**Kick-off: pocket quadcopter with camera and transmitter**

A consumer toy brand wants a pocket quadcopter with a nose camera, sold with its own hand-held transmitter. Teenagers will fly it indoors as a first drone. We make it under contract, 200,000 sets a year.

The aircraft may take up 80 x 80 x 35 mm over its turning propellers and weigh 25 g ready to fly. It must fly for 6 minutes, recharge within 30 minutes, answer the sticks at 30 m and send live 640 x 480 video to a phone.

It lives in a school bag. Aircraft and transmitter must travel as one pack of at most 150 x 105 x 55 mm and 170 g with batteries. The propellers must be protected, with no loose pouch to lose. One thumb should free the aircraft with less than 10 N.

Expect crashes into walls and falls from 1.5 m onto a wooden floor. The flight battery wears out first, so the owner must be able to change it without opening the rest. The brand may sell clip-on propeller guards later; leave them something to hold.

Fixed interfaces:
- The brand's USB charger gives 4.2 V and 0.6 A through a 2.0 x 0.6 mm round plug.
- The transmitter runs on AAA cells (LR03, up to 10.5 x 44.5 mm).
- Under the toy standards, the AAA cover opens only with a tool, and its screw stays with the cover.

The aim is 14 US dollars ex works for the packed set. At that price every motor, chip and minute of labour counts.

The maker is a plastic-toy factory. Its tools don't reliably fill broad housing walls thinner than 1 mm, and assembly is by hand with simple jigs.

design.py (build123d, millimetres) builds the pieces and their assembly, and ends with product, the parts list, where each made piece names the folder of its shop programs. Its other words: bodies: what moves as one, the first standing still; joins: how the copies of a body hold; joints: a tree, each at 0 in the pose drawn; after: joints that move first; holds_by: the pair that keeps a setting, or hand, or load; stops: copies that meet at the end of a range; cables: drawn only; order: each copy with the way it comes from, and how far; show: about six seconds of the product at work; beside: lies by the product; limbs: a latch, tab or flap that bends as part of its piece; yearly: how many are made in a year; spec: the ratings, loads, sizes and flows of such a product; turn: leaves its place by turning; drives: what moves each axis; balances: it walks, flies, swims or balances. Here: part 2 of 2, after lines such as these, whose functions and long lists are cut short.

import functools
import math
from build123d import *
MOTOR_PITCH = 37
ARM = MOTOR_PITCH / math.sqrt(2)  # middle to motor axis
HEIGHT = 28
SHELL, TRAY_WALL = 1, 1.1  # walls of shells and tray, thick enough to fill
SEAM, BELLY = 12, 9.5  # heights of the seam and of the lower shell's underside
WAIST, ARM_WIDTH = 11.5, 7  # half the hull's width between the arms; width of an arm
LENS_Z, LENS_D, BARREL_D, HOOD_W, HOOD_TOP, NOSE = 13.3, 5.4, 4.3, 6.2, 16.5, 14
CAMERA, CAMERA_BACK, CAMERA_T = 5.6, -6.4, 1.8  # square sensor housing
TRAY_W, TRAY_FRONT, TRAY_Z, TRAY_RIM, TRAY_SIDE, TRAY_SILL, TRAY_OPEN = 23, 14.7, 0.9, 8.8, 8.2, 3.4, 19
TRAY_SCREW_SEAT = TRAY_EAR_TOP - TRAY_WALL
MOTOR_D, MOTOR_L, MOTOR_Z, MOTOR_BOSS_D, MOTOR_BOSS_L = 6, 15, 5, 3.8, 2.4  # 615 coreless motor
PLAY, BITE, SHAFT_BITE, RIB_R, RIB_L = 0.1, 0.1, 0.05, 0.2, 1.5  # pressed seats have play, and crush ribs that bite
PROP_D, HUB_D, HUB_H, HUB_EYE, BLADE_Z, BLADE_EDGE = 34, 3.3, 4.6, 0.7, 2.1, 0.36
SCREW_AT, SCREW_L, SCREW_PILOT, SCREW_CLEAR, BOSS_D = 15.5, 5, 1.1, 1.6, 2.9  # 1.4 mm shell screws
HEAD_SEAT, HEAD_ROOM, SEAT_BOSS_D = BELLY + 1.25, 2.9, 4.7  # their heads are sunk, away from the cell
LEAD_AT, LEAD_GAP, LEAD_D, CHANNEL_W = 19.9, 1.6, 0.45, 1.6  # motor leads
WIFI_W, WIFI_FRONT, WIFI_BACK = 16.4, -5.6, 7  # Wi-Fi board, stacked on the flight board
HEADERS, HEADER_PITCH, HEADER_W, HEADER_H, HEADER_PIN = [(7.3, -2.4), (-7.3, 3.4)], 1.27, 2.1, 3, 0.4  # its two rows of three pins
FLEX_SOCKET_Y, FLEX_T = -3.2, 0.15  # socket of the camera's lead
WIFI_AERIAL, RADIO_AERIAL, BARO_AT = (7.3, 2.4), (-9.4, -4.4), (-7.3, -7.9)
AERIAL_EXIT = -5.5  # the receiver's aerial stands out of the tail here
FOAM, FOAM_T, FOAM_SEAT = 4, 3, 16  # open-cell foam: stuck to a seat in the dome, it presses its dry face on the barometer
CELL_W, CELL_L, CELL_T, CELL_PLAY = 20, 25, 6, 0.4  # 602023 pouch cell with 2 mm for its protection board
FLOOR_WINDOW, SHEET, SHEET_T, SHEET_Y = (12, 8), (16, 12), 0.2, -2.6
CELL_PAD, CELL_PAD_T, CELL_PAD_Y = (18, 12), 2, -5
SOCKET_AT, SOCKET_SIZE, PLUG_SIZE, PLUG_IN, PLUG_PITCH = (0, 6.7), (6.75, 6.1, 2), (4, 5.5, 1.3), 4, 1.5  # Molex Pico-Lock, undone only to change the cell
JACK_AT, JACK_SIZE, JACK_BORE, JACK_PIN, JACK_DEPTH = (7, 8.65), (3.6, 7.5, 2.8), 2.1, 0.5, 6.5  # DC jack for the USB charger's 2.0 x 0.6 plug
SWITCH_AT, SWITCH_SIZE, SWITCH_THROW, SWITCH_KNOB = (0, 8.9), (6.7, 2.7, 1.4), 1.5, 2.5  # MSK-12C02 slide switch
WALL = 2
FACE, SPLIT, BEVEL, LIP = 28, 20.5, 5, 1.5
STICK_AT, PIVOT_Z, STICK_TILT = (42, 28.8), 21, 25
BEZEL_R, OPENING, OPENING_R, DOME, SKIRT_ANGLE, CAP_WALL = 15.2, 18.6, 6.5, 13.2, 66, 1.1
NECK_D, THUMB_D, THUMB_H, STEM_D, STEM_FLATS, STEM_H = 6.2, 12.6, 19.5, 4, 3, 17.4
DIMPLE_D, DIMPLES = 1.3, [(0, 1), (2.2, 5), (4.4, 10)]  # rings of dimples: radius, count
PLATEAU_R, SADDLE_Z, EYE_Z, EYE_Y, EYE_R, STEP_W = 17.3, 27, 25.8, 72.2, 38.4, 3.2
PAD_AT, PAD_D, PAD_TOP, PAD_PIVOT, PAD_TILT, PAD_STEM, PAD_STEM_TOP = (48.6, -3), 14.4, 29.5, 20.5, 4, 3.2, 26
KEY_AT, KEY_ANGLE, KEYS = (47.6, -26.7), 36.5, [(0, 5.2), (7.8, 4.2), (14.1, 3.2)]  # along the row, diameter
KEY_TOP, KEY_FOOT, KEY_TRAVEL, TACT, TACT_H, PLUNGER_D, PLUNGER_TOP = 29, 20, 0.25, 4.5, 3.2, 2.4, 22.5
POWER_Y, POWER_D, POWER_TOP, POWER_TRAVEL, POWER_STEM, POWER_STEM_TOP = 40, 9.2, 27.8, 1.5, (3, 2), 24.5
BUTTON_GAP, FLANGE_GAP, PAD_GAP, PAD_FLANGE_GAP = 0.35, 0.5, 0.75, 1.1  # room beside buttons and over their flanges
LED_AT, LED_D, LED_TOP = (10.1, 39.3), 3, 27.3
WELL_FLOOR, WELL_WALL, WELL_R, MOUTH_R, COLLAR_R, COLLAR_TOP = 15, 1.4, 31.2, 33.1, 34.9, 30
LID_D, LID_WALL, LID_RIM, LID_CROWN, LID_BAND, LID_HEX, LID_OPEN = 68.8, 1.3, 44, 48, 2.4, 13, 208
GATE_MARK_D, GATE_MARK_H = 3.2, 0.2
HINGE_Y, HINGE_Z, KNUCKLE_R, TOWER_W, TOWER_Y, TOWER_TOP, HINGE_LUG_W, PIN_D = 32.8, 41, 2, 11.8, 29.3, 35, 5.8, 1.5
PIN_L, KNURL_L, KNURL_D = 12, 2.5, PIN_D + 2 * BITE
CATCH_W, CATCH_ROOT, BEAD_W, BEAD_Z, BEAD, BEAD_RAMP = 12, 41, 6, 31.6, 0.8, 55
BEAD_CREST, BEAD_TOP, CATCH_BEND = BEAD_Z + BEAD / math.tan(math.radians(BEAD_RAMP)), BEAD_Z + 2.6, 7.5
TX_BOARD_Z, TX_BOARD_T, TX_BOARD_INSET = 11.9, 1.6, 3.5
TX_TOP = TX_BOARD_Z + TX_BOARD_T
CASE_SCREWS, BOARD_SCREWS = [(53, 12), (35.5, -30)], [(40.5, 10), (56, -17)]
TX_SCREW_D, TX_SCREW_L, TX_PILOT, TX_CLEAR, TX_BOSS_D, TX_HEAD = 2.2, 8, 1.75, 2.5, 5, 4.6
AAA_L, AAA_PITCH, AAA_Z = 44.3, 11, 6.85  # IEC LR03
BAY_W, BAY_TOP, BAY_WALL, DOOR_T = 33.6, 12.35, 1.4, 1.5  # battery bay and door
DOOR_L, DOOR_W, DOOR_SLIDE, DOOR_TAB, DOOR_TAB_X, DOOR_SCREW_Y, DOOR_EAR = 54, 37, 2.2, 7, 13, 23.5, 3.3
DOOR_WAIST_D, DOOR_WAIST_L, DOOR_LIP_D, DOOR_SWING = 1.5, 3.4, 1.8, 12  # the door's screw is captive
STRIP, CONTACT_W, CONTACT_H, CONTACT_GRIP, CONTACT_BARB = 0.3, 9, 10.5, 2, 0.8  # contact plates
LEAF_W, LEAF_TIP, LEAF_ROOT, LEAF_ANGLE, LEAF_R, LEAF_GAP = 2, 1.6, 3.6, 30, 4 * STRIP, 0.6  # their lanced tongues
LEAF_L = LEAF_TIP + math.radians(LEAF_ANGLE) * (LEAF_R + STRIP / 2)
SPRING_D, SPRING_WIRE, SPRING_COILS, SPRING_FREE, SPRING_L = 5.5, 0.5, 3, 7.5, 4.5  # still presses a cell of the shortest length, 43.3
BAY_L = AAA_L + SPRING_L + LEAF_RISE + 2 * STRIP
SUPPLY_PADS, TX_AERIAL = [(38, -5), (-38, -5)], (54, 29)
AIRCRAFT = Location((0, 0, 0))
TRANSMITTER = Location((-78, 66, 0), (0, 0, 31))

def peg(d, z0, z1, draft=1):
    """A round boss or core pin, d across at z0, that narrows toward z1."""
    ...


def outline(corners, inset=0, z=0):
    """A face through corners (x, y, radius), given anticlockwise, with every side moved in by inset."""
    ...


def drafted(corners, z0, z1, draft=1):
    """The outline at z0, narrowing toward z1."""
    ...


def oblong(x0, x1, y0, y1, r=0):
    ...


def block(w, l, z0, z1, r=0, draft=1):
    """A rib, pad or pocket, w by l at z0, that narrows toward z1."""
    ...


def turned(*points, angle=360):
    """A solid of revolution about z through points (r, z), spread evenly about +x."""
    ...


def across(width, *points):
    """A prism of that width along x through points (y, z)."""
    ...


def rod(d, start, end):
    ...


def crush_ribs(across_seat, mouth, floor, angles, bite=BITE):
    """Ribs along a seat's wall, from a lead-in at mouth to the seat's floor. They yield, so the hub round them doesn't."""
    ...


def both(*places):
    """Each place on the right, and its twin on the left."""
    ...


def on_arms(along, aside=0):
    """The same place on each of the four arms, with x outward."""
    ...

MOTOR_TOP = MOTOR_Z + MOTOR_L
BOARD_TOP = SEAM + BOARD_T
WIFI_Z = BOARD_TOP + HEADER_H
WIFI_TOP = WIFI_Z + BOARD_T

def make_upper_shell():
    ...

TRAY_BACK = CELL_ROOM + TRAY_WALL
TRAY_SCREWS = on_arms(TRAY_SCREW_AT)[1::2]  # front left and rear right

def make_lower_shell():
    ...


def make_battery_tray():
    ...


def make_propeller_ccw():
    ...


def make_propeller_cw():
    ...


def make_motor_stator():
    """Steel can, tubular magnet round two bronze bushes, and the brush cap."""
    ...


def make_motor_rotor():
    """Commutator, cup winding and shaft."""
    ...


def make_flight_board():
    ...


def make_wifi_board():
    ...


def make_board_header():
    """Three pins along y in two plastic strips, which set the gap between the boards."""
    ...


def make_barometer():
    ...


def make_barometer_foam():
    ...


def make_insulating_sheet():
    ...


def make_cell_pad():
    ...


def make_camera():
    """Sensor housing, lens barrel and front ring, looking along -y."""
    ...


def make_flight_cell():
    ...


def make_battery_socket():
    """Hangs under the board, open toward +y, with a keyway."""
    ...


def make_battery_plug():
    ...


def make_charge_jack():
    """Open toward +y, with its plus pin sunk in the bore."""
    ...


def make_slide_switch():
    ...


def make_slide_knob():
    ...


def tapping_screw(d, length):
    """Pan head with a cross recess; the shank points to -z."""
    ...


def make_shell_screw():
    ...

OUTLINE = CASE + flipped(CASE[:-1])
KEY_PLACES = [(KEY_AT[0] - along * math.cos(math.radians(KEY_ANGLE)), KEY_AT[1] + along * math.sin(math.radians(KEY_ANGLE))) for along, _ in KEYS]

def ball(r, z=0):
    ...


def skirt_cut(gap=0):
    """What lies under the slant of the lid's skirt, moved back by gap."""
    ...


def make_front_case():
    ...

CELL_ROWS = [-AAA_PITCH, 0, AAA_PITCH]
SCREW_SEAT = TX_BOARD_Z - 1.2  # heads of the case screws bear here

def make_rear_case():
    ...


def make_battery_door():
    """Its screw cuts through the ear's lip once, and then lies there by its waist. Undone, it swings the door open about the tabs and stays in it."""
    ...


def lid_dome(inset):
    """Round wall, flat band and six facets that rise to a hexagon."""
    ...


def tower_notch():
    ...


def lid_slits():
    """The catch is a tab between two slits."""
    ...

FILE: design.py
def catch_window():
    return drafted(oblong(-BEAD_W / 2 - 0.1, BEAD_W / 2 + 0.1, -LID_D, -MOUTH_R + 0.5), BEAD_Z - 0.05, BEAD_Z + 2.2, 0)


def make_lid():
    r = LID_D / 2
    with BuildPart() as lid:
        add(lid_dome(0))
        add(lid_dome(LID_WALL), mode=Mode.SUBTRACT)
        add(peg(GATE_MARK_D, LID_CROWN, LID_CROWN + GATE_MARK_H, 45))
        add(skirt_cut(), mode=Mode.SUBTRACT)
        add([tower_notch(), *lid_slits()], mode=Mode.SUBTRACT)
        add(across(HINGE_LUG_W, (TOWER_Y - 4.5, LID_RIM), (TOWER_Y - 1.4, LID_RIM - 1.6), (HINGE_Y - KNUCKLE_R, HINGE_Z - 0.8), (HINGE_Y - 0.8, HINGE_Z - KNUCKLE_R), (HINGE_Y + 0.8, HINGE_Z - KNUCKLE_R),
                   (HINGE_Y + KNUCKLE_R, HINGE_Z - 0.8), (HINGE_Y + KNUCKLE_R - 0.03, HINGE_Z + 0.8), (HINGE_Y + 0.8, LID_RIM - 0.4), (TOWER_Y - 1.6, LID_RIM + 0.6), (TOWER_Y - 4.5, LID_RIM + 0.7)))
        add(rod(PIN_D + 0.25, (-TOWER_W / 2, HINGE_Y, HINGE_Z), (TOWER_W / 2, HINGE_Y, HINGE_Z)), mode=Mode.SUBTRACT)  # for the hinge pin
        add(across(CATCH_W - 3, (-r + 0.6, BEAD_Z + 2.2), (-r - 0.6, BEAD_Z + 2.2), (-r - 0.58, BEAD_Z + 3), (-r + 0.6, BEAD_Z + 3.8)))  # finger ledge
        add(catch_window(), mode=Mode.SUBTRACT)
        with Locations((0, -r + 3.05)):  # a slot lets the tab's root give
            add(block(CATCH_W - 0.6, 1.7, LID_CROWN, LID_RIM - 2), mode=Mode.SUBTRACT)
    return lid.part


def stem(d, flats, z0, z1):
    """Round stem with two flats."""
    return peg(d, z0, z1, 0) & block(flats, 2 * d, z0, z1, draft=0)


def make_stick_cap():
    """Origin at the gimbal's pivot."""
    polar = lambda r, angle: (r * math.sin(math.radians(angle)), r * math.cos(math.radians(angle)))
    neck, inner = NECK_D / 2, DOME - CAP_WALL
    rim, top = polar(DOME, SKIRT_ANGLE), (neck, math.sqrt(DOME**2 - neck**2))
    inner_rim, inner_top = (math.sqrt(inner**2 - rim[1] ** 2), rim[1]), (neck, math.sqrt(inner**2 - neck**2))
    with BuildPart() as cap:
        with BuildSketch(Plane.XZ):
            with BuildLine():
                RadiusArc(top, rim, DOME)
                Line(rim, inner_rim)
                RadiusArc(inner_top, inner_rim, inner)
                Polyline(inner_top, (neck - 0.06, 8), (0, 8), (0, THUMB_H), (THUMB_D / 2 - 0.7, THUMB_H - 0.15))
                ThreePointArc((THUMB_D / 2 - 0.7, THUMB_H - 0.15), (THUMB_D / 2 - 0.2, THUMB_H - 0.4), (THUMB_D / 2, THUMB_H - 1))
                Polyline((THUMB_D / 2, THUMB_H - 1), (THUMB_D / 2 - 0.2, THUMB_H - 1.9), (neck + 0.8, THUMB_H - 2.3), (neck, THUMB_H - 3.3), top)
            make_face()
        revolve(axis=Axis.Z)
        add(stem(STEM_D + PLAY, STEM_FLATS + PLAY, 8, STEM_H), mode=Mode.SUBTRACT)
        add(crush_ribs(STEM_FLATS, STEM_H - 2 * RIB_L, STEM_H, (0, 180)) + crush_ribs(STEM_D, STEM_H - 2 * RIB_L, STEM_H, (90, 270)))
        add(peg(STEM_D + 0.5, 8, 8.5, 45), mode=Mode.SUBTRACT)
        for radius, count in DIMPLES:
            with PolarLocations(radius, count, 90):
                add(peg(DIMPLE_D + 0.1, THUMB_H + 0.1, THUMB_H - 0.7, 15), mode=Mode.SUBTRACT)
    return cap.part


PAD_FLANGE = FACE - WALL - PAD_FLANGE_GAP


def make_trim_pad():
    with BuildPart() as pad:
        add(turned((0, PAD_TOP - 0.3), (PAD_D / 2 - 0.9, PAD_TOP), (PAD_D / 2 - 0.4, PAD_TOP), (PAD_D / 2 - 0.05, PAD_TOP - 0.4), (PAD_D / 2, PAD_FLANGE), (PAD_D / 2 + 1.3, PAD_FLANGE),
                   (PAD_D / 2 + 1.35, PAD_FLANGE - 1), (PAD_D / 2 - 1.2, PAD_FLANGE - 1), (PAD_D / 2 - 1.3, PAD_TOP - 1.7), (0, PAD_TOP - 1.7)))
        add(block(PAD_STEM + 2.5, PAD_STEM + 2.5, PAD_TOP - 1.6, PAD_STEM_TOP - 3, 0.8))
        add(block(PAD_STEM + PLAY, PAD_STEM + PLAY, PAD_STEM_TOP - 3, PAD_STEM_TOP, draft=0), mode=Mode.SUBTRACT)
        add(crush_ribs(PAD_STEM, PAD_STEM_TOP - RIB_L - 0.4, PAD_STEM_TOP, range(0, 360, 90)))
        add(block(PAD_STEM + 0.5, PAD_STEM + 0.5, PAD_STEM_TOP - 3, PAD_STEM_TOP - 2.6, draft=45), mode=Mode.SUBTRACT)
        add(peg(PAD_STEM - 1, PAD_STEM_TOP, PAD_TOP - 1.7), mode=Mode.SUBTRACT)
        with BuildSketch(Plane.XY.offset(PAD_TOP - 0.5)):  # four arrows between four grooves
            with PolarLocations(4.4, 4, 45):
                Polygon((-2.2, -0.25), (2.2, -0.55), (2.2, 0.55), (-2.2, 0.25), align=None)
            with PolarLocations(4.9, 4):
                Polygon((-0.6, -1.4), (1.1, 0), (-0.6, 1.4), align=None)
            with PolarLocations(3.2, 4):
                Rectangle(0.7, 2.2)
        extrude(amount=1, mode=Mode.SUBTRACT)
    return pad.part


def key(d):
    under = FACE - WALL - FLANGE_GAP
    with BuildPart() as button:
        add(turned((0, KEY_TOP), (d / 2 - 0.45, KEY_TOP), (d / 2 - 0.04, KEY_TOP - 0.4), (d / 2, under), (d / 2 + 0.8, under), (d / 2 + 0.82, under - 1), (max(d / 2 - 0.3, 2.25), under - 1),
                   (max(d / 2 - 0.3, 2.25) - 0.06, KEY_FOOT), (0, KEY_FOOT)))
        bore, core = (PLUNGER_D + PLAY) / 2, min(d / 2 - 0.9, 0.9)
        add(turned((0, KEY_FOOT), (bore + 0.25, KEY_FOOT), (bore, KEY_FOOT + 0.3), (bore, PLUNGER_TOP), (core, PLUNGER_TOP), (core - 0.05, KEY_TOP - 1.4), (0, KEY_TOP - 1.4)), mode=Mode.SUBTRACT)
        add(crush_ribs(PLUNGER_D, PLUNGER_TOP - RIB_L, PLUNGER_TOP, (0, 120, 240)))
    return button.part


def make_large_key():
    return key(KEYS[0][1])


def make_middle_key():
    return key(KEYS[1][1])


def make_small_key():
    return key(KEYS[2][1])


POWER_FOOT = EYE_Z - WALL - FLANGE_GAP - 1.1


def make_power_button():
    foot = POWER_FOOT
    with BuildPart() as button:
        add(turned((0, POWER_TOP), (POWER_D / 2 - 0.6, POWER_TOP), (POWER_D / 2 - 0.06, POWER_TOP - 0.5), (POWER_D / 2, foot), (0, foot)))
        add(block(POWER_D + 2.4, 3, foot, foot + 1.1, 0.5))  # ears under the face
        add(peg(POWER_D - 2.2, foot, POWER_TOP - 1.4), mode=Mode.SUBTRACT)
        add(block(POWER_STEM[0] + 2.45, POWER_STEM[1] + 2.45, POWER_TOP - 1.3, foot - 0.6, 1.1))
        add(block(POWER_STEM[0] + PLAY, POWER_STEM[1] + PLAY, foot - 0.6, POWER_STEM_TOP, draft=0), mode=Mode.SUBTRACT)
        for side, angles in zip(POWER_STEM, ((0, 180), (90, 270))):
            add(crush_ribs(side, POWER_STEM_TOP - RIB_L - 0.4, POWER_STEM_TOP, angles))
        add(block(POWER_STEM[0] + 0.5, POWER_STEM[1] + 0.5, foot - 0.6, foot - 0.25, draft=45), mode=Mode.SUBTRACT)
        add(peg(POWER_STEM[1] - 0.5, POWER_STEM_TOP, POWER_TOP - 1.4), mode=Mode.SUBTRACT)
        with BuildSketch(Plane.XY.offset(POWER_TOP - 0.25)):  # open ring and bar, felt by the thumb
            Circle(2.6)
            Circle(1.9, mode=Mode.SUBTRACT)
            with Locations((0, 2)):
                Rectangle(2.2, 3, mode=Mode.SUBTRACT)
                Rectangle(0.7, 2.6)
        extrude(amount=1, mode=Mode.SUBTRACT)
    return button.part


def make_transmitter_board():
    with BuildPart() as board:
        with BuildSketch() as plan:
            add(outline(OUTLINE, TX_BOARD_INSET))
            Circle(WELL_R + WELL_WALL + 1, mode=Mode.SUBTRACT)
            Rectangle(58, 90, align=(Align.CENTER, Align.MAX), mode=Mode.SUBTRACT)
            with Locations(*both(*CASE_SCREWS, *BOARD_SCREWS)):
                Circle(TX_CLEAR / 2, mode=Mode.SUBTRACT)
        extrude(amount=TX_BOARD_T)
    return board.part


END_ROWS, BRIDGE_ROWS = [0], [-AAA_PITCH / 2, AAA_PITCH / 2]
BARB_FOOT = CONTACT_H - CONTACT_GRIP + 0.4


def contact(rows):
    """A plate in the xy plane, y up the bay, with a tongue lanced toward +z for each cell: it meets the cell's pip, or locates the spring."""
    with BuildPart() as strip:
        with BuildSketch():
            RectangleRounded(CONTACT_W + rows[-1] - rows[0], CONTACT_H, 0.6, align=(Align.CENTER, Align.MIN))
            for side in (1, -1):  # barbs bite into the ends of the slot
                edge = side * (CONTACT_W + rows[-1] - rows[0]) / 2
                Polygon(*[(edge - side, BARB_FOOT), (edge + side * (BITE + PLAY / 2), BARB_FOOT), (edge, BARB_FOOT + CONTACT_BARB)][::side], align=None)
            with Locations(*[(x, LEAF_ROOT - 0.4) for x in rows]):
                Rectangle(LEAF_W + 2 * LEAF_GAP, LEAF_L + 0.4 + LEAF_GAP, align=(Align.CENTER, Align.MIN), mode=Mode.SUBTRACT)
                Rectangle(LEAF_W, 0.4, align=(Align.CENTER, Align.MIN))
        extrude(amount=STRIP)
        with BuildSketch(*[Plane.YZ.offset(x) for x in rows]):
            with BuildLine():
                bend = CenterArc((LEAF_ROOT, STRIP + LEAF_R), LEAF_R + STRIP / 2, -90, LEAF_ANGLE)
                PolarLine(bend @ 1, LEAF_TIP, LEAF_ANGLE)
            trace(line_width=STRIP)
        extrude(amount=LEAF_W / 2, both=True)
    return strip.part


def make_end_contact():
    return contact(END_ROWS)


def make_bridge_contact():
    return contact(BRIDGE_ROWS)


def make_contact_spring():
    with BuildPart() as spring:
        add(turned((SPRING_D / 2 - SPRING_WIRE, 0), (SPRING_D / 2, 0), (SPRING_D / 2, SPRING_L), (SPRING_D / 2 - SPRING_WIRE, SPRING_L)))
    return spring.part


def make_gimbal():
    """Housing with two potentiometers; origin at the pivot."""
    foot = TX_TOP - PIVOT_Z
    with BuildPart() as gimbal:
        add(block(16, 16, foot, 3.5, 3, 0))
        with Locations(Rot(0, 0, 180), Rot(0, 0, 270)):
            add(drafted(oblong(7, 10.4, -4.5, 4.5), foot, 3, 0))
        add(ball(4.05), mode=Mode.SUBTRACT)
        flare = math.radians(STICK_TILT)
        add(turned((0, 0), (STEM_D / 2 / math.cos(flare), 0), (STEM_D / 2 / math.cos(flare) + 4 * math.tan(flare), 4), (0, 4)), mode=Mode.SUBTRACT)
    return gimbal.part


def make_gimbal_stick():
    with BuildPart() as stick:
        Sphere(4)
        add(peg(STEM_D, 0, 7, 0))
        add(stem(STEM_D, STEM_FLATS, 7, STEM_H))
    return stick.part


def make_pad_switch():
    with BuildPart() as switch:
        add(block(10, 10, TX_TOP, PAD_PIVOT + 1.3, 1, 0))
        add(ball(2.85, PAD_PIVOT), mode=Mode.SUBTRACT)
    return switch.part


def make_pad_stem():
    with BuildPart() as lever:
        add(ball(2.8, PAD_PIVOT))
        add(block(PAD_STEM, PAD_STEM, PAD_PIVOT, PAD_STEM_TOP, draft=0))
        add(block(8, 8, PAD_STEM_TOP - 3.2, PAD_STEM_TOP + 1, draft=0) - block(PAD_STEM, PAD_STEM, PAD_PIVOT, PAD_STEM_TOP + 1, draft=0), mode=Mode.SUBTRACT)  # clears the pad's socket
    return lever.part


def make_key_switch():
    with BuildPart() as switch:
        add(block(TACT, TACT, TX_TOP, TX_TOP + TACT_H, draft=0))
        add(peg(PLUNGER_D + 0.06, TX_TOP + 1 - KEY_TRAVEL, TX_TOP + TACT_H, 0), mode=Mode.SUBTRACT)
    return switch.part


def make_key_plunger():
    with BuildPart() as plunger:
        add(peg(PLUNGER_D, TX_TOP + 1, PLUNGER_TOP, 0))
    return plunger.part


def make_power_switch():
    with BuildPart() as switch:
        add(block(5.8, 5.8, TX_TOP, TX_TOP + 6, draft=0))
        add(block(POWER_STEM[0] + 0.06, POWER_STEM[1] + 0.06, TX_TOP + 2.5 - POWER_TRAVEL, TX_TOP + 6, draft=0), mode=Mode.SUBTRACT)
    return switch.part


def make_power_plunger():
    with BuildPart() as plunger:
        add(block(*POWER_STEM, TX_TOP + 2.5, POWER_STEM_TOP, draft=0))
    return plunger.part


def make_indicator():
    """3 mm LED on its spacer."""
    with BuildPart() as led:
        add(peg(LED_D + 0.8, TX_TOP, LED_TOP - 4.2, 0))
        add(peg(LED_D, TX_TOP, LED_TOP - LED_D / 2, 0))
        add(ball(LED_D / 2, LED_TOP - LED_D / 2))
    return led.part


def make_aaa_cell():
    with BuildPart() as cell:
        add(turned((0, 0), (4.75, 0), (5.15, 0.5), (5.15, AAA_L - 1.7), (4.75, AAA_L - 1.2), (1.85, AAA_L - 1.2), (1.85, AAA_L), (0, AAA_L)))
    return cell.part


def make_hinge_pin():
    with BuildPart() as pin:
        add(turned((0, 0), (PIN_D / 2 - 0.2, 0), (PIN_D / 2, 0.3), (PIN_D / 2, PIN_L), (0, PIN_L)))
        with BuildSketch(Plane.XY.offset(PIN_L - KNURL_L - 0.2)):  # straight knurl at the trailing end
            with PolarLocations(PIN_D / 2 - BITE, 8):
                RegularPolygon(KNURL_D / 2 - PIN_D / 2 + BITE, 3)
        extrude(amount=KNURL_L)
    return pin.part


def make_case_screw():
    return tapping_screw(TX_SCREW_D, TX_SCREW_L)


def make_door_screw():
    with BuildPart() as screw:
        add(tapping_screw(TX_SCREW_D, TX_SCREW_L))
        add(turned((DOOR_WAIST_D / 2, 0), (TX_SCREW_D, 0), (TX_SCREW_D, -DOOR_WAIST_L), (DOOR_WAIST_D / 2, -DOOR_WAIST_L)), mode=Mode.SUBTRACT)
    return screw.part


# ---- Places of the copies ----
HALF = MOTOR_PITCH / 2
# Front right, front left, rear left, rear right: name, axis, angle of the blades, sense of rotation
ROTORS = [("front right rotor", (-HALF, -HALF), 18, 1), ("front left rotor", (HALF, -HALF), 3, -1), ("rear left rotor", (HALF, HALF), -4, 1), ("rear right rotor", (-HALF, HALF), 83, -1)]
PROPS = ["Red propeller CCW-1", "Red propeller CW-1", "Black propeller CCW-1", "Black propeller CW-1"]
PROP_PLACES = [AIRCRAFT * Pos(*at, HEIGHT - HUB_H) * Rot(0, 0, angle) for _, at, angle, _ in ROTORS]
MOTOR_PLACES = [AIRCRAFT * Pos(*at, MOTOR_Z) for _, at, _, _ in ROTORS]
CELL_Z = TRAY_Z + TRAY_WALL
PLUG_AT = (SOCKET_AT[0], SOCKET_AT[1] + SOCKET_SIZE[1] / 2 - PLUG_IN, SEAM - SOCKET_SIZE[2] / 2)
STICK_PLACES = [TRANSMITTER * Pos(*at, PIVOT_Z) for at in both(STICK_AT)]
PAD_PLACES = [TRANSMITTER * Pos(*at) for at in both(PAD_AT)]
KEY_SPOTS = [TRANSMITTER * Pos(x, y) * Rot(0, 0, -math.copysign(KEY_ANGLE, x)) for x, y in both(*KEY_PLACES)]
POWER_PLACE = TRANSMITTER * Pos(0, POWER_Y)
CELL_PLACES = [TRANSMITTER * Pos(0, y, AAA_Z) * Rot(0, 90 * way, 0) * Pos(0, 0, STRIP - BAY_L / 2) for y, way in zip(CELL_ROWS, (1, -1, 1))]  # at the foot of each spring
contact_place = lambda turn, y: TRANSMITTER * Rot(0, 0, turn) * Plane((BAY_L / 2, y, BAY_TOP - CONTACT_H), x_dir=(0, -1, 0), z_dir=(-1, 0, 0)).location

if __name__ == "__main__":
    stator, rotor, ccw, cw, shell_screw = make_motor_stator(), make_motor_rotor(), make_propeller_ccw(), make_propeller_cw(), make_shell_screw()
    gimbal, stick, stick_cap, pad_switch, pad_stem, trim_pad = make_gimbal(), make_gimbal_stick(), make_stick_cap(), make_pad_switch(), make_pad_stem(), make_trim_pad()
    key_switch, key_plunger, large_key, middle_key, small_key = make_key_switch(), make_key_plunger(), make_large_key(), make_middle_key(), make_small_key()
    indicator, aaa_cell, end_contact, bridge_contact, case_screw = make_indicator(), make_aaa_cell(), make_end_contact(), make_bridge_contact(), make_case_screw()
    contact_spring, header = make_contact_spring(), make_board_header()
    assembly = Compound(children=[
        AIRCRAFT * make_lower_shell(),  # Lower shell-1
        AIRCRAFT * make_upper_shell(),  # Upper shell-1
        AIRCRAFT * make_battery_tray(),  # Battery tray-1
        *[place * stator for place in MOTOR_PLACES],  # Motor stator
        *[place * rotor for place in MOTOR_PLACES],  # Motor rotor
        PROP_PLACES[0] * ccw,  # Red propeller CCW-1
        PROP_PLACES[1] * cw,  # Red propeller CW-1
        PROP_PLACES[2] * ccw,  # Black propeller CCW-1
        PROP_PLACES[3] * cw,  # Black propeller CW-1
        AIRCRAFT * Pos(0, 0, SEAM) * make_flight_board(),  # Flight board-1
        AIRCRAFT * Pos(*BARO_AT, BOARD_TOP) * make_barometer(),  # Barometer-1
        AIRCRAFT * Pos(*BARO_AT, FOAM_SEAT - FOAM_T) * make_barometer_foam(),  # Barometer foam-1
        AIRCRAFT * Pos(*SOCKET_AT, SEAM) * make_battery_socket(),  # Battery socket-1
        AIRCRAFT * Pos(*PLUG_AT) * make_battery_plug(),  # Battery plug-1
        AIRCRAFT * Pos(*JACK_AT, BOARD_TOP) * make_charge_jack(),  # Charge jack-1
        AIRCRAFT * Pos(*SWITCH_AT, BOARD_TOP) * make_slide_switch(),  # Slide switch-1
        AIRCRAFT * Pos(*SWITCH_AT, BOARD_TOP) * make_slide_knob(),  # Slide knob-1
        *[AIRCRAFT * Pos(*at, BOARD_TOP) * header for at in HEADERS],  # Board header
        AIRCRAFT * Pos(0, 0, WIFI_Z) * make_wifi_board(),  # Wi-Fi board-1
        AIRCRAFT * Pos(0, 0, LENS_Z) * make_camera(),  # Camera-1
        AIRCRAFT * Pos(0, SHEET_Y, BELLY - SHEET_T) * make_insulating_sheet(),  # Insulating sheet-1
        AIRCRAFT * Pos(0, CELL_PAD_Y, BELLY - SHEET_T - CELL_PAD_T) * make_cell_pad(),  # Cell pad-1
        AIRCRAFT * Pos(0, 0, CELL_Z) * make_flight_cell(),  # Flight battery-1
        *[AIRCRAFT * arm * Pos(0, 0, HEAD_SEAT) * Rot(180, 0, 0) * shell_screw for arm in on_arms(SCREW_AT)],  # Shell screw
        *[AIRCRAFT * place * Pos(0, 0, TRAY_SCREW_SEAT) * Rot(180, 0, 0) * shell_screw for place in TRAY_SCREWS],  # Shell screw
        TRANSMITTER * make_front_case(),  # Front case-1
        TRANSMITTER * make_rear_case(),  # Rear case-1
        TRANSMITTER * make_battery_door(),  # Battery door-1
        TRANSMITTER * make_lid(),  # Lid-1
        TRANSMITTER * Pos(-PIN_L / 2, HINGE_Y, HINGE_Z) * Rot(0, 90, 0) * make_hinge_pin(),  # Hinge pin-1
        TRANSMITTER * Pos(0, 0, TX_BOARD_Z) * make_transmitter_board(),  # Transmitter board-1
        *[place * Rot(0, 0, turn) * gimbal for place, turn in zip(STICK_PLACES, (0, 90))],  # Gimbal
        *[place * stick for place in STICK_PLACES],  # Gimbal stick
        *[place * stick_cap for place in STICK_PLACES],  # Stick cap
        *[place * pad_switch for place in PAD_PLACES],  # Pad switch
        *[place * pad_stem for place in PAD_PLACES],  # Pad stem
        *[place * trim_pad for place in PAD_PLACES],  # Trim pad
        *[place * key_switch for place in KEY_SPOTS],  # Key switch
        *[place * key_plunger for place in KEY_SPOTS],  # Key plunger
        *[place * large_key for place in KEY_SPOTS[:2]],  # Large key
        *[place * middle_key for place in KEY_SPOTS[2:4]],  # Middle key
        *[place * small_key for place in KEY_SPOTS[4:]],  # Small key

        POWER_PLACE * make_power_switch(),  # Power switch-1
        POWER_PLACE * make_power_plunger(),  # Power plunger-1
        POWER_PLACE * make_power_button(),  # Power button-1
        *[TRANSMITTER * Pos(*at) * indicator for at in both(LED_AT)],  # Indicator LED
        *[contact_place(turn, AAA_PITCH) * end_contact for turn in (0, 180)],  # End contact
        *[contact_place(turn, -AAA_PITCH / 2) * bridge_contact for turn in (0, 180)],  # Bridge contact
        *[place * contact_spring for place in CELL_PLACES],  # Contact spring
        *[place * Pos(0, 0, SPRING_L) * aaa_cell for place in CELL_PLACES],  # AAA cell
        *[TRANSMITTER * Pos(*at, TX_BOARD_Z) * Rot(180, 0, 0) * case_screw for at in both(*BOARD_SCREWS)],  # Case screw
        *[TRANSMITTER * Pos(*at, SCREW_SEAT) * Rot(180, 0, 0) * case_screw for at in both(*CASE_SCREWS)],  # Case screw
        TRANSMITTER * Pos(0, DOOR_SCREW_Y, DOOR_EAR - 1.3) * Rot(180, 0, 0) * make_door_screw(),  # Door screw-1
    ])


def point(frame, *at):
    return list((frame * Pos(*at)).position)


def way(frame, *along):
    return list((frame * Pos(*along)).position - frame.position)


def cable(d, finish, frame, *through):
    return {"d": d, "finish": finish, "through": [["frame", point(frame, *at), way(frame, *along)] for at, along in through]}


def copies(name, count):
    return [f"{name}-{k + 1}" for k in range(count)]


def made(folder, material, finish):
    return {"folder": folder, "material": material, "finish": finish}


UP, DOWN = (0, 0, 1), (0, 0, -1)
BLACK, GREY, RED = "#2a2c2b plastic", "#3a3d3c plastic", "#e2201c plastic"
MOTOR = "coreless brushed motor 615, 3.7 V 2.5 W, 0.8 mm shaft"
GIMBAL, NAVIGATOR = "thumb gimbal 16 mm, two 10k potentiometers, spring centred", "four-way navigation switch 10 x 10, spring centred"
TACTILE, LATCHING, SLIDER = "tactile switch 4.5 x 4.5 x 9, 12 V 50 mA", "self-locking push switch 5.8 x 5.8, 30 V 0.1 A", "slide switch MSK-12C02 with 2.5 mm knob, 12 V 0.3 A"
KEY_CAPS = copies("Large key", 2) + copies("Middle key", 2) + copies("Small key", 2)
SIDES = ["right", "left"]
SPRUNG = list(zip(["End contact-2", "Bridge contact-1", "Bridge contact-2"], copies("Contact spring", 3)))
LEAD_COLOURS = {1: ("white", "black"), -1: ("red", "blue")}
LEAD_OUT = ARM - MOTOR_D / 2 - 0.6  # the leads rise here, beside the can
TRANSMITTER_COPIES = [copy for name, count in {
    "Front case": 1, "Rear case": 1, "Battery door": 1, "Lid": 1, "Hinge pin": 1, "Transmitter board": 1, "Gimbal": 2, "Gimbal stick": 2, "Stick cap": 2, "Pad switch": 2, "Pad stem": 2,
    "Trim pad": 2, "Key switch": 6, "Key plunger": 6, "Large key": 2, "Middle key": 2, "Small key": 2, "Power switch": 1, "Power plunger": 1, "Power button": 1, "Indicator LED": 2,
    "End contact": 2, "Bridge contact": 2, "Contact spring": 3, "AAA cell": 3, "Case screw": 8, "Door screw": 1}.items() for copy in copies(name, count)]
put = lambda names, along=UP, travel=25: {"put": names, "from": list(along), "travel": travel}
spin = lambda turns: {name: 360 * turns * sense for name, _, _, sense in ROTORS}

product = {
    "name": "CF922 pocket quadcopter toy drone with camera and transmitter",
    "yearly": 200000,
    "pieces": {
        "Lower shell": made("lower_shell", "ABS", BLACK),
        "Upper shell": made("upper_shell", "ABS", BLACK),
        "Battery tray": made("battery_tray", "ABS", BLACK),
        # PA6 fills blades this thin
        "Red propeller CCW": made("propeller_ccw", "PA6", RED),
        "Red propeller CW": made("propeller_cw", "PA6", RED),
        "Black propeller CCW": made("propeller_ccw", "PA6", BLACK),
        "Black propeller CW": made("propeller_cw", "PA6", BLACK),
        "Flight board": made("flight_board", "FR4", "red plastic"),
        "Wi-Fi board": made("wifi_board", "FR4", "green plastic"),
        "Barometer foam": made("barometer_foam", "foam", "black foam"),
        "Cell pad": made("cell_pad", "foam", "black foam"),
        "Insulating sheet": made("insulating_sheet", "PET", "#d89a20 plastic"),
        "Motor stator": {"bought": MOTOR, "material": "steel", "finish": "blackened steel", "grams": 1.35},
        "Motor rotor": {"bought": MOTOR, "material": "copper", "finish": "copper", "grams": 0.35},
        "Camera": {"bought": "camera head GC0308, 640 x 480 at 30 frames/s, 8-bit parallel, with lens and 17-way flexible lead, 2.8 V 25 mA", "finish": "#151515 plastic", "grams": 0.25},
        "Barometer": {"bought": "pressure sensor BMP280, 3 V", "finish": "steel"},
        "Flight battery": {"bought": "lithium polymer battery 602023, 3.7 V 0.2 Ah 25C, 3C charge, with protection board and thermistor", "finish": "aluminium", "grams": 5.5},
        "Battery socket": {"bought": "Pico-Lock 1.5 mm socket, 2 pins, right angle, 3.5 A", "finish": "white plastic"},
        "Battery plug": {"bought": "Pico-Lock 1.5 mm keyed plug, 2 pins, 3.5 A", "finish": "white plastic"},
        "Charge jack": {"bought": "DC jack 2.0 x 0.6 with two through-hole legs, 12 V 1 A, 5000 matings", "finish": "black plastic"},
        "Board header": {"bought": f"board stacking pin header 1 x 3, {HEADER_PITCH} mm pitch, {HEADER_H} mm high, 1 A", "finish": "black plastic"},
        "Slide switch": {"bought": SLIDER, "finish": "steel", "grams": 0.08},
        "Slide knob": {"bought": SLIDER, "finish": "black plastic"},
        "Shell screw": {"bought": f"TAPPING 1.4x{SCREW_L}"},
        "Front case": made("front_case", "ABS", GREY),
        "Rear case": made("rear_case", "ABS", GREY),
        "Battery door": made("battery_door", "ABS", GREY),
        "Lid": made("lid", "PC", "clear"),
        "Stick cap": made("stick_cap", "ABS", RED),
        "Trim pad": made("trim_pad", "ABS", RED),
        "Power button": made("power_button", "ABS", RED),
        "Large key": made("large_key", "ABS", "#505453 plastic"),
        "Middle key": made("middle_key", "ABS", "#505453 plastic"),
        "Small key": made("small_key", "ABS", "#505453 plastic"),
        "Transmitter board": made("transmitter_board", "FR4", "green plastic"),
        "End contact": made("end_contact", "stainless spring steel 301", "nickel"),
        "Bridge contact": made("bridge_contact", "stainless spring steel 301", "nickel"),
        "Contact spring": made("contact_spring", "spring steel", "nickel"),
        "Hinge pin": {"bought": f"knurled hinge pin {PIN_D} x {PIN_L} for plastics", "material": "steel", "finish": "steel"},
        "Gimbal": {"bought": GIMBAL, "finish": "steel", "grams": 4},
        "Gimbal stick": {"bought": GIMBAL, "finish": "black plastic"},
        "Pad switch": {"bought": NAVIGATOR, "finish": "black plastic"},
        "Pad stem": {"bought": NAVIGATOR, "finish": "white plastic"},
        "Key switch": {"bought": TACTILE, "finish": "steel", "grams": 0.15},
        "Key plunger": {"bought": TACTILE, "finish": "black plastic"},
        "Power switch": {"bought": LATCHING, "finish": "black plastic"},
        "Power plunger": {"bought": LATCHING, "finish": "white plastic"},
        "Indicator LED": {"bought": "red LED 3 mm on a 9 mm spacer, 2 V 5 mA", "finish": "#d01010 plastic"},
        "AAA cell": {"bought": "CELL AAA"},
        "Case screw": {"bought": f"TAPPING {TX_SCREW_D}x{TX_SCREW_L}"},
        "Door screw": {"bought": f"captive pan head screw for plastics {TX_SCREW_D} x {TX_SCREW_L}, waisted shank", "material": "steel", "finish": "zinc steel",
                       "threads": [{"male": True, "d": TX_SCREW_D, "pitch": -0.8, "from": [0, 0, -DOOR_WAIST_L], "to": [0, 0, -TX_SCREW_L]}]},
    },
    "bodies": {
        "frame": ["Lower shell-1"],
        **{name: [f"Motor rotor-{k + 1}", PROPS[k]] for k, (name, *_) in enumerate(ROTORS)},
        "flight switch": ["Slide knob-1"],
        "lid": ["Lid-1"],
        **{f"{side} stick": [f"Gimbal stick-{k + 1}", f"Stick cap-{k + 1}"] for k, side in enumerate(SIDES)},
        **{f"{side} pad": [f"Pad stem-{k + 1}", f"Trim pad-{k + 1}"] for k, side in enumerate(SIDES)},
        **{f"key {k + 1}": [f"Key plunger-{k + 1}", cap] for k, cap in enumerate(KEY_CAPS)},
        "power": ["Power plunger-1", "Power button-1"],
    },
    "joins": [
        *[[motor, "Lower shell-1", "press"] for motor in copies("Motor stator", 4)],
        *[[shaft, prop, "press"] for shaft, prop in zip(copies("Motor rotor", 4), PROPS)],
        ["Battery tray-1", "Lower shell-1", "snap"],
        ["Battery socket-1", "Flight board-1", "solder"],
        ["Slide switch-1", "Flight board-1", "solder"],
        ["Battery plug-1", "Battery socket-1", "press"],  # it latches, and its contacts grip
        ["Barometer-1", "Flight board-1", "solder"],
        ["Charge jack-1", "Flight board-1", "solder"],
        *[[header, board, "solder"] for header in copies("Board header", 2) for board in ("Flight board-1", "Wi-Fi board-1")],
        ["Camera-1", "Lower shell-1", "glue"],
        ["Barometer foam-1", "Upper shell-1", "glue"],  # foams and sheet are self-adhesive on one face
        ["Insulating sheet-1", "Lower shell-1", "glue"],
        ["Cell pad-1", "Insulating sheet-1", "glue"],
        ["Hinge pin-1", "Front case-1", "press"],
        *[[strip, "Rear case-1", "press"] for strip in copies("End contact", 2) + copies("Bridge contact", 2)],
        *[[spring, strip, "solder"] for strip, spring in SPRUNG],
        *[[part, "Transmitter board-1", "solder"] for part in ["Power switch-1", *copies("Gimbal", 2), *copies("Pad switch", 2), *copies("Key switch", 6), *copies("Indicator LED", 2)]],
        *[[stem, cap, "press"] for stem, cap in zip([*copies("Gimbal stick", 2), *copies("Pad stem", 2), *copies("Key plunger", 6), "Power plunger-1"],
                                                    [*copies("Stick cap", 2), *copies("Trim pad", 2), *KEY_CAPS, "Power button-1"])],
    ],
    "joints": [
        *[{"name": name, "type": "hinge", "on": "frame", "moves": name, "at": point(AIRCRAFT, *at, MOTOR_TOP), "axis": UP} for name, at, _, _ in ROTORS],
        {"name": "flight switch", "type": "slide", "on": "frame", "moves": "flight switch", "at": point(AIRCRAFT, *SWITCH_AT, BOARD_TOP + 0.7), "axis": way(AIRCRAFT, -1, 0, 0),
         "range": [0, SWITCH_THROW], "holds_by": ["Slide knob-1", "Slide switch-1"]},
        # A lift at the ledge bends the catch by its ramp; the lid then swings over until it lies on the case's nose.
        {"name": "lid", "type": "hinge", "on": "frame", "moves": "lid", "at": point(TRANSMITTER, 0, HINGE_Y, HINGE_Z), "axis": way(TRANSMITTER, -1, 0, 0), "range": [0, LID_OPEN],
         "after": {"catch": CATCH_BEND}, "holds_by": "hand"},
        *[{"name": f"{side} stick", "type": "ball", "on": "frame", "moves": f"{side} stick", "at": point(place, 0, 0, 0), "axis": UP, "holds_by": "hand",
           "range": {"tilt": [-STICK_TILT, STICK_TILT], "lean": [-STICK_TILT, STICK_TILT]}} for side, place in zip(SIDES, STICK_PLACES)],
        *[{"name": f"{side} pad", "type": "ball", "on": "frame", "moves": f"{side} pad", "at": point(place, 0, 0, PAD_PIVOT), "axis": UP, "holds_by": "hand",
           "range": {"tilt": [-PAD_TILT, PAD_TILT], "lean": [-PAD_TILT, PAD_TILT]}} for side, place in zip(SIDES, PAD_PLACES)],
        *[{"name": f"key {k + 1}", "type": "slide", "on": "frame", "moves": f"key {k + 1}", "at": point(place, 0, 0, TX_TOP + 2), "axis": DOWN, "range": [0, KEY_TRAVEL],
           "holds_by": [f"Key plunger-{k + 1}", f"Key switch-{k + 1}"]} for k, place in enumerate(KEY_SPOTS)],
        {"name": "power", "type": "slide", "on": "frame", "moves": "power", "at": point(POWER_PLACE, 0, 0, TX_TOP + 4), "axis": DOWN, "range": [0, POWER_TRAVEL],
         "holds_by": ["Power plunger-1", "Power switch-1"]},
    ],
    "limbs": [{"name": "catch", "of": "Lid-1", "box": [[-CATCH_W / 2 - 0.3, -LID_D / 2 - 1, COLLAR_TOP - 1], [CATCH_W / 2 + 0.3, -LID_D / 2 + 2.4, CATCH_ROOT - 0.5]],
               "at": point(TRANSMITTER, 0, -LID_D / 2 + 0.7, CATCH_ROOT - 0.5), "axis": way(TRANSMITTER, -1, 0, 0), "range": [0, CATCH_BEND]}],
    "stops": [{"joint": "lid", "at": 0, "between": ["Lid-1", "Front case-1"]}, {"joint": "lid", "at": LID_OPEN, "between": ["Lid-1", "Front case-1"]}],
    "drives": [{"joint": name, "by": [f"Motor stator-{k + 1}", f"Motor rotor-{k + 1}"], "rated": 0.0002, "peak": 0.0005, "speed": 54000 * 6} for k, (name, *_) in enumerate(ROTORS)],
    "balances": True,
    "beside": TRANSMITTER_COPIES,
    # Aircraft rails: VBAT, 3.7 V from the battery through its plug, 2 A mean, 3 A at full throttle and 4 A for the instant of spin-up; VSW from an AO3401A high-side switch, whose gate the slide switch
    #   grounds; from VSW, 3.0 V 50 mA by the flight board's regulator, and 0.2 A through two headers to the Wi-Fi board, whose chip runs on 2.7 to 5.5 V; its camera has 2.8 V 25 mA by a regulator.
    # Charging: the USB charger (bought with the set, 4.2 V 0.6 A plugs into the jack at the tail, which lies on VBAT ahead of the switch; the cell stays in its tray.
    # Motors: VBAT and one AO3400A low-side switch (5.7 A) with a diode each, by two leads from the board's arm. No brakes, encoders or stop button:
    #   the controller reads each motor's back-EMF in a pause of its drive, and cuts the motors on stall, tilt or loss of signal. Gyro, accelerometer, barometer and receiver sit on the flight board.
    # The controllers' programs are not part of this design. Video uses Wi-Fi channel 1 (2412 MHz), and the sticks' link 2470 to 2480 MHz.
    # Camera: flexible lead to a socket on the Wi-Fi board.
    # Transmitter rails: 4.5 V 40 mA from three AAA cells by two leads, through a resettable fuse, a diode and the power switch to a 3.0 V regulator for controller, radio, gimbals and keys.
    "cables": [
        *[cable(LEAD_D, f"{colour} plastic", AIRCRAFT * arm, ((ARM - 0.5, side * 0.3, MOTOR_Z), DOWN), ((LEAD_OUT, side * 0.3, MOTOR_Z), UP),
                ((LEAD_OUT, side * 0.3, BOARD_TOP + 0.8), UP), ((LEAD_AT, side * LEAD_GAP / 2, BOARD_TOP + 0.8), DOWN), ((LEAD_AT, side * LEAD_GAP / 2, BOARD_TOP), DOWN))
          for arm, (*_, sense) in zip(on_arms(0), ROTORS) for side, colour in zip((1, -1), LEAD_COLOURS[sense])],
        *[cable(0.9, f"{colour} plastic", AIRCRAFT, ((PLUG_AT[0] + x, CELL_L / 2, CELL_Z + 2.4), (0, 1, 0)), ((PLUG_AT[0] + x, TRAY_BACK + 1.2, CELL_Z + 5.7), UP),
                ((PLUG_AT[0] + x, PLUG_AT[1] + PLUG_SIZE[1], PLUG_AT[2]), (0, -1, 0))) for x, colour in ((-PLUG_PITCH / 2, "red"), (PLUG_PITCH / 2, "black"))],
        cable(FLEX_T, "#c87820 plastic", AIRCRAFT, ((0, CAMERA_BACK - 0.2, LENS_Z + CAMERA / 2), UP), ((0, WIFI_FRONT, WIFI_TOP + 0.5), (0, 1, 0)),
              ((0, FLEX_SOCKET_Y - 1.4, WIFI_TOP + 0.5), (0, 1, 0))),
        # quarter-wave aerials, open at their far ends, on opposite sides: the receiver's along the right flank and out at the tail, the Wi-Fi board's along the left flank to the nose and back under the crown
        cable(0.5, "light grey plastic", AIRCRAFT, ((*RADIO_AERIAL, BOARD_TOP), UP), ((-9.3, -2.6, 14.6), (0, 1, 0)), ((-9.3, 5, 14.6), (0, 1, 0)), ((-6.6, 9.8, 13.9), (0.5, 1, -0.2)),
              ((AERIAL_EXIT, WAIST + 1, BOARD_TOP + 0.6), (0, 1, 0)), ((-6.6, 16, 13.3), (-0.3, 1, 0)), ((-7.4, 19.5, 14.5), (-0.1, 1, 0.6))),
        cable(0.5, "black plastic", AIRCRAFT, ((*WIFI_AERIAL, WIFI_Z), DOWN), ((8.8, 1.4, 14.4), (0.6, -1, 0)), ((9.3, -2, 14.4), (0, -1, 0)), ((10.4, -7, 15), (0.1, -1, 0)),
              ((8.6, -9.2, 15.2), (-1, -0.4, 0.15)), ((5.6, -8.6, 16.2), (-1, 0.8, 0.6)), ((4.2, -5, 17.8), (0, 1, 0.2)), ((4.2, 2.5, 18.1), (0, 1, 0))),
        # the transmitter's two leads, looped so that the rear case can be laid aside, and its open-ended aerial
        *[cable(1, f"{colour} plastic", TRANSMITTER, ((side * BAY_L / 2, side * AAA_PITCH, BAY_TOP - 2.2), (side, 0, 0)), ((side * 31, side * AAA_PITCH + 5, 8), (0, 1, -0.3)),
                ((side * 31, 27, 5), (0, 1, 0)), ((side * 36, 32, 5), (side, 0, 0)), ((side * 41, 27, 5), (0, -1, 0)), ((pad[0], pad[1] + 6, 5.5), (0, -1, 0)), ((*pad, TX_BOARD_Z), UP))
          for side, pad, colour in zip((1, -1), SUPPLY_PADS, ("red", "black"))],
        cable(0.8, "white plastic", TRANSMITTER, ((*TX_AERIAL, TX_TOP), UP), ((54, 34, TX_TOP + 4), (0, 1, 0)), ((46, 40.5, TX_TOP + 4), (-1, 0, 0)), ((35, 40.5, TX_TOP + 4), (-1, 0, 0))),
    ],
    # The aircraft is wired on the bench, away from its shells: the motors' leads and the aerials are soldered, the camera is plugged in, and the tested set goes into the lower shell as one.
    # The canopy carries no wire. The transmitter's two leads are soldered before its back goes on.
    "order": [
        put(["Lower shell-1"]),
        {"group": "flight electronics", "steps": [put(["Flight board-1"]), put(["Battery socket-1"], DOWN), put(["Slide switch-1", "Slide knob-1"]), put(["Barometer-1", "Charge jack-1"]),
                                                  put(copies("Board header", 2)), put(["Wi-Fi board-1"]), put(["Camera-1"], way(AIRCRAFT, 0, -1, 0), 12)]},
        put(["@flight electronics", *copies("Motor stator", 4), *copies("Motor rotor", 4)]),
        {"group": "canopy", "steps": [put(["Upper shell-1"]), put(["Barometer foam-1"], DOWN)]},
        put(["@canopy"]),
        put(copies("Shell screw", 4), DOWN),
        put(["Insulating sheet-1"], DOWN),
        put(["Cell pad-1"], DOWN),
        put(["Battery plug-1"], way(AIRCRAFT, 0, 1, 0), 8),
        put(["Flight battery-1"], DOWN),
        put(["Battery tray-1"], DOWN),
        put(copies("Shell screw", 6)[4:], DOWN),
        put(PROPS),
        {"group": "control board", "steps": [
            put(["Transmitter board-1"]),
            *[put([f"{fixed}-{k + 1}", f"{moving}-{k + 1}"]) for fixed, moving, count in
              (("Key switch", "Key plunger", 6), ("Pad switch", "Pad stem", 2), ("Power switch", "Power plunger", 1), ("Gimbal", "Gimbal stick", 2)) for k in range(count)],
            put(copies("Indicator LED", 2)),
            put([*copies("Stick cap", 2), *copies("Trim pad", 2), *KEY_CAPS, "Power button-1"])]},
        *[{"group": f"sprung contact {k + 1}", "steps": [put([strip]), put([spring], way(CELL_PLACES[k], *UP), 8)]} for k, (strip, spring) in enumerate(SPRUNG)],
        {"group": "back", "steps": [put(["Rear case-1"]), put(["End contact-1"], DOWN), *[put([f"@sprung contact {k}"], DOWN) for k in (1, 2, 3)]]},
        {"group": "transmitter", "steps": [
            put(["Front case-1"]),
            put(["@control board"], DOWN, 40),
            put(copies("Case screw", 4), DOWN),
            put(["@back"], DOWN, 30),
            put(copies("Case screw", 8)[4:], DOWN),
            put(copies("AAA cell", 3), DOWN),
            {"put": ["Battery door-1"], "turn": {"at": point(TRANSMITTER, 0, -DOOR_W / 2, DOOR_T / 2), "axis": way(TRANSMITTER, -1, 0, 0), "angle": DOOR_SWING},
             "path": [way(TRANSMITTER * Rot(-DOOR_SWING, 0, 0), 0, 2 * DOOR_SLIDE, 0), [0, 0, -15]]},
            put(["Door screw-1"], DOWN),
            put(["Lid-1"]),
            put(["Hinge pin-1"], way(TRANSMITTER, 1, 0, 0), 22)]},
        put(["@transmitter"], UP, 60),
    ],
    "show": [
        {"move": {"catch": CATCH_BEND}, "seconds": 0.1},
        {"move": {"lid": LID_OPEN}, "seconds": 0.7},
        {"move": {"lid": 0}, "seconds": 0.6},
        {"move": {"flight switch": SWITCH_THROW, "power": POWER_TRAVEL, "catch": 0}, "light": True, "seconds": 0.4},
        {"move": {"left stick.tilt": -STICK_TILT, **spin(2)}, "seconds": 1, "steady": True},
        {"move": {"right stick.tilt": -20, **spin(6)}, "seconds": 1.2, "steady": True},
        {"move": {"right stick.tilt": 0, "right stick.lean": 20, **spin(10)}, "seconds": 1.2, "steady": True},
        {"move": {"left stick.tilt": 0, "right stick.lean": 0, **spin(13)}, "seconds": 1.2, "steady": True},
    ],
    "spec": {"grams": 21.3, "volts": 3.7, "watts": 7.4, "run_hours": 0.1},
}
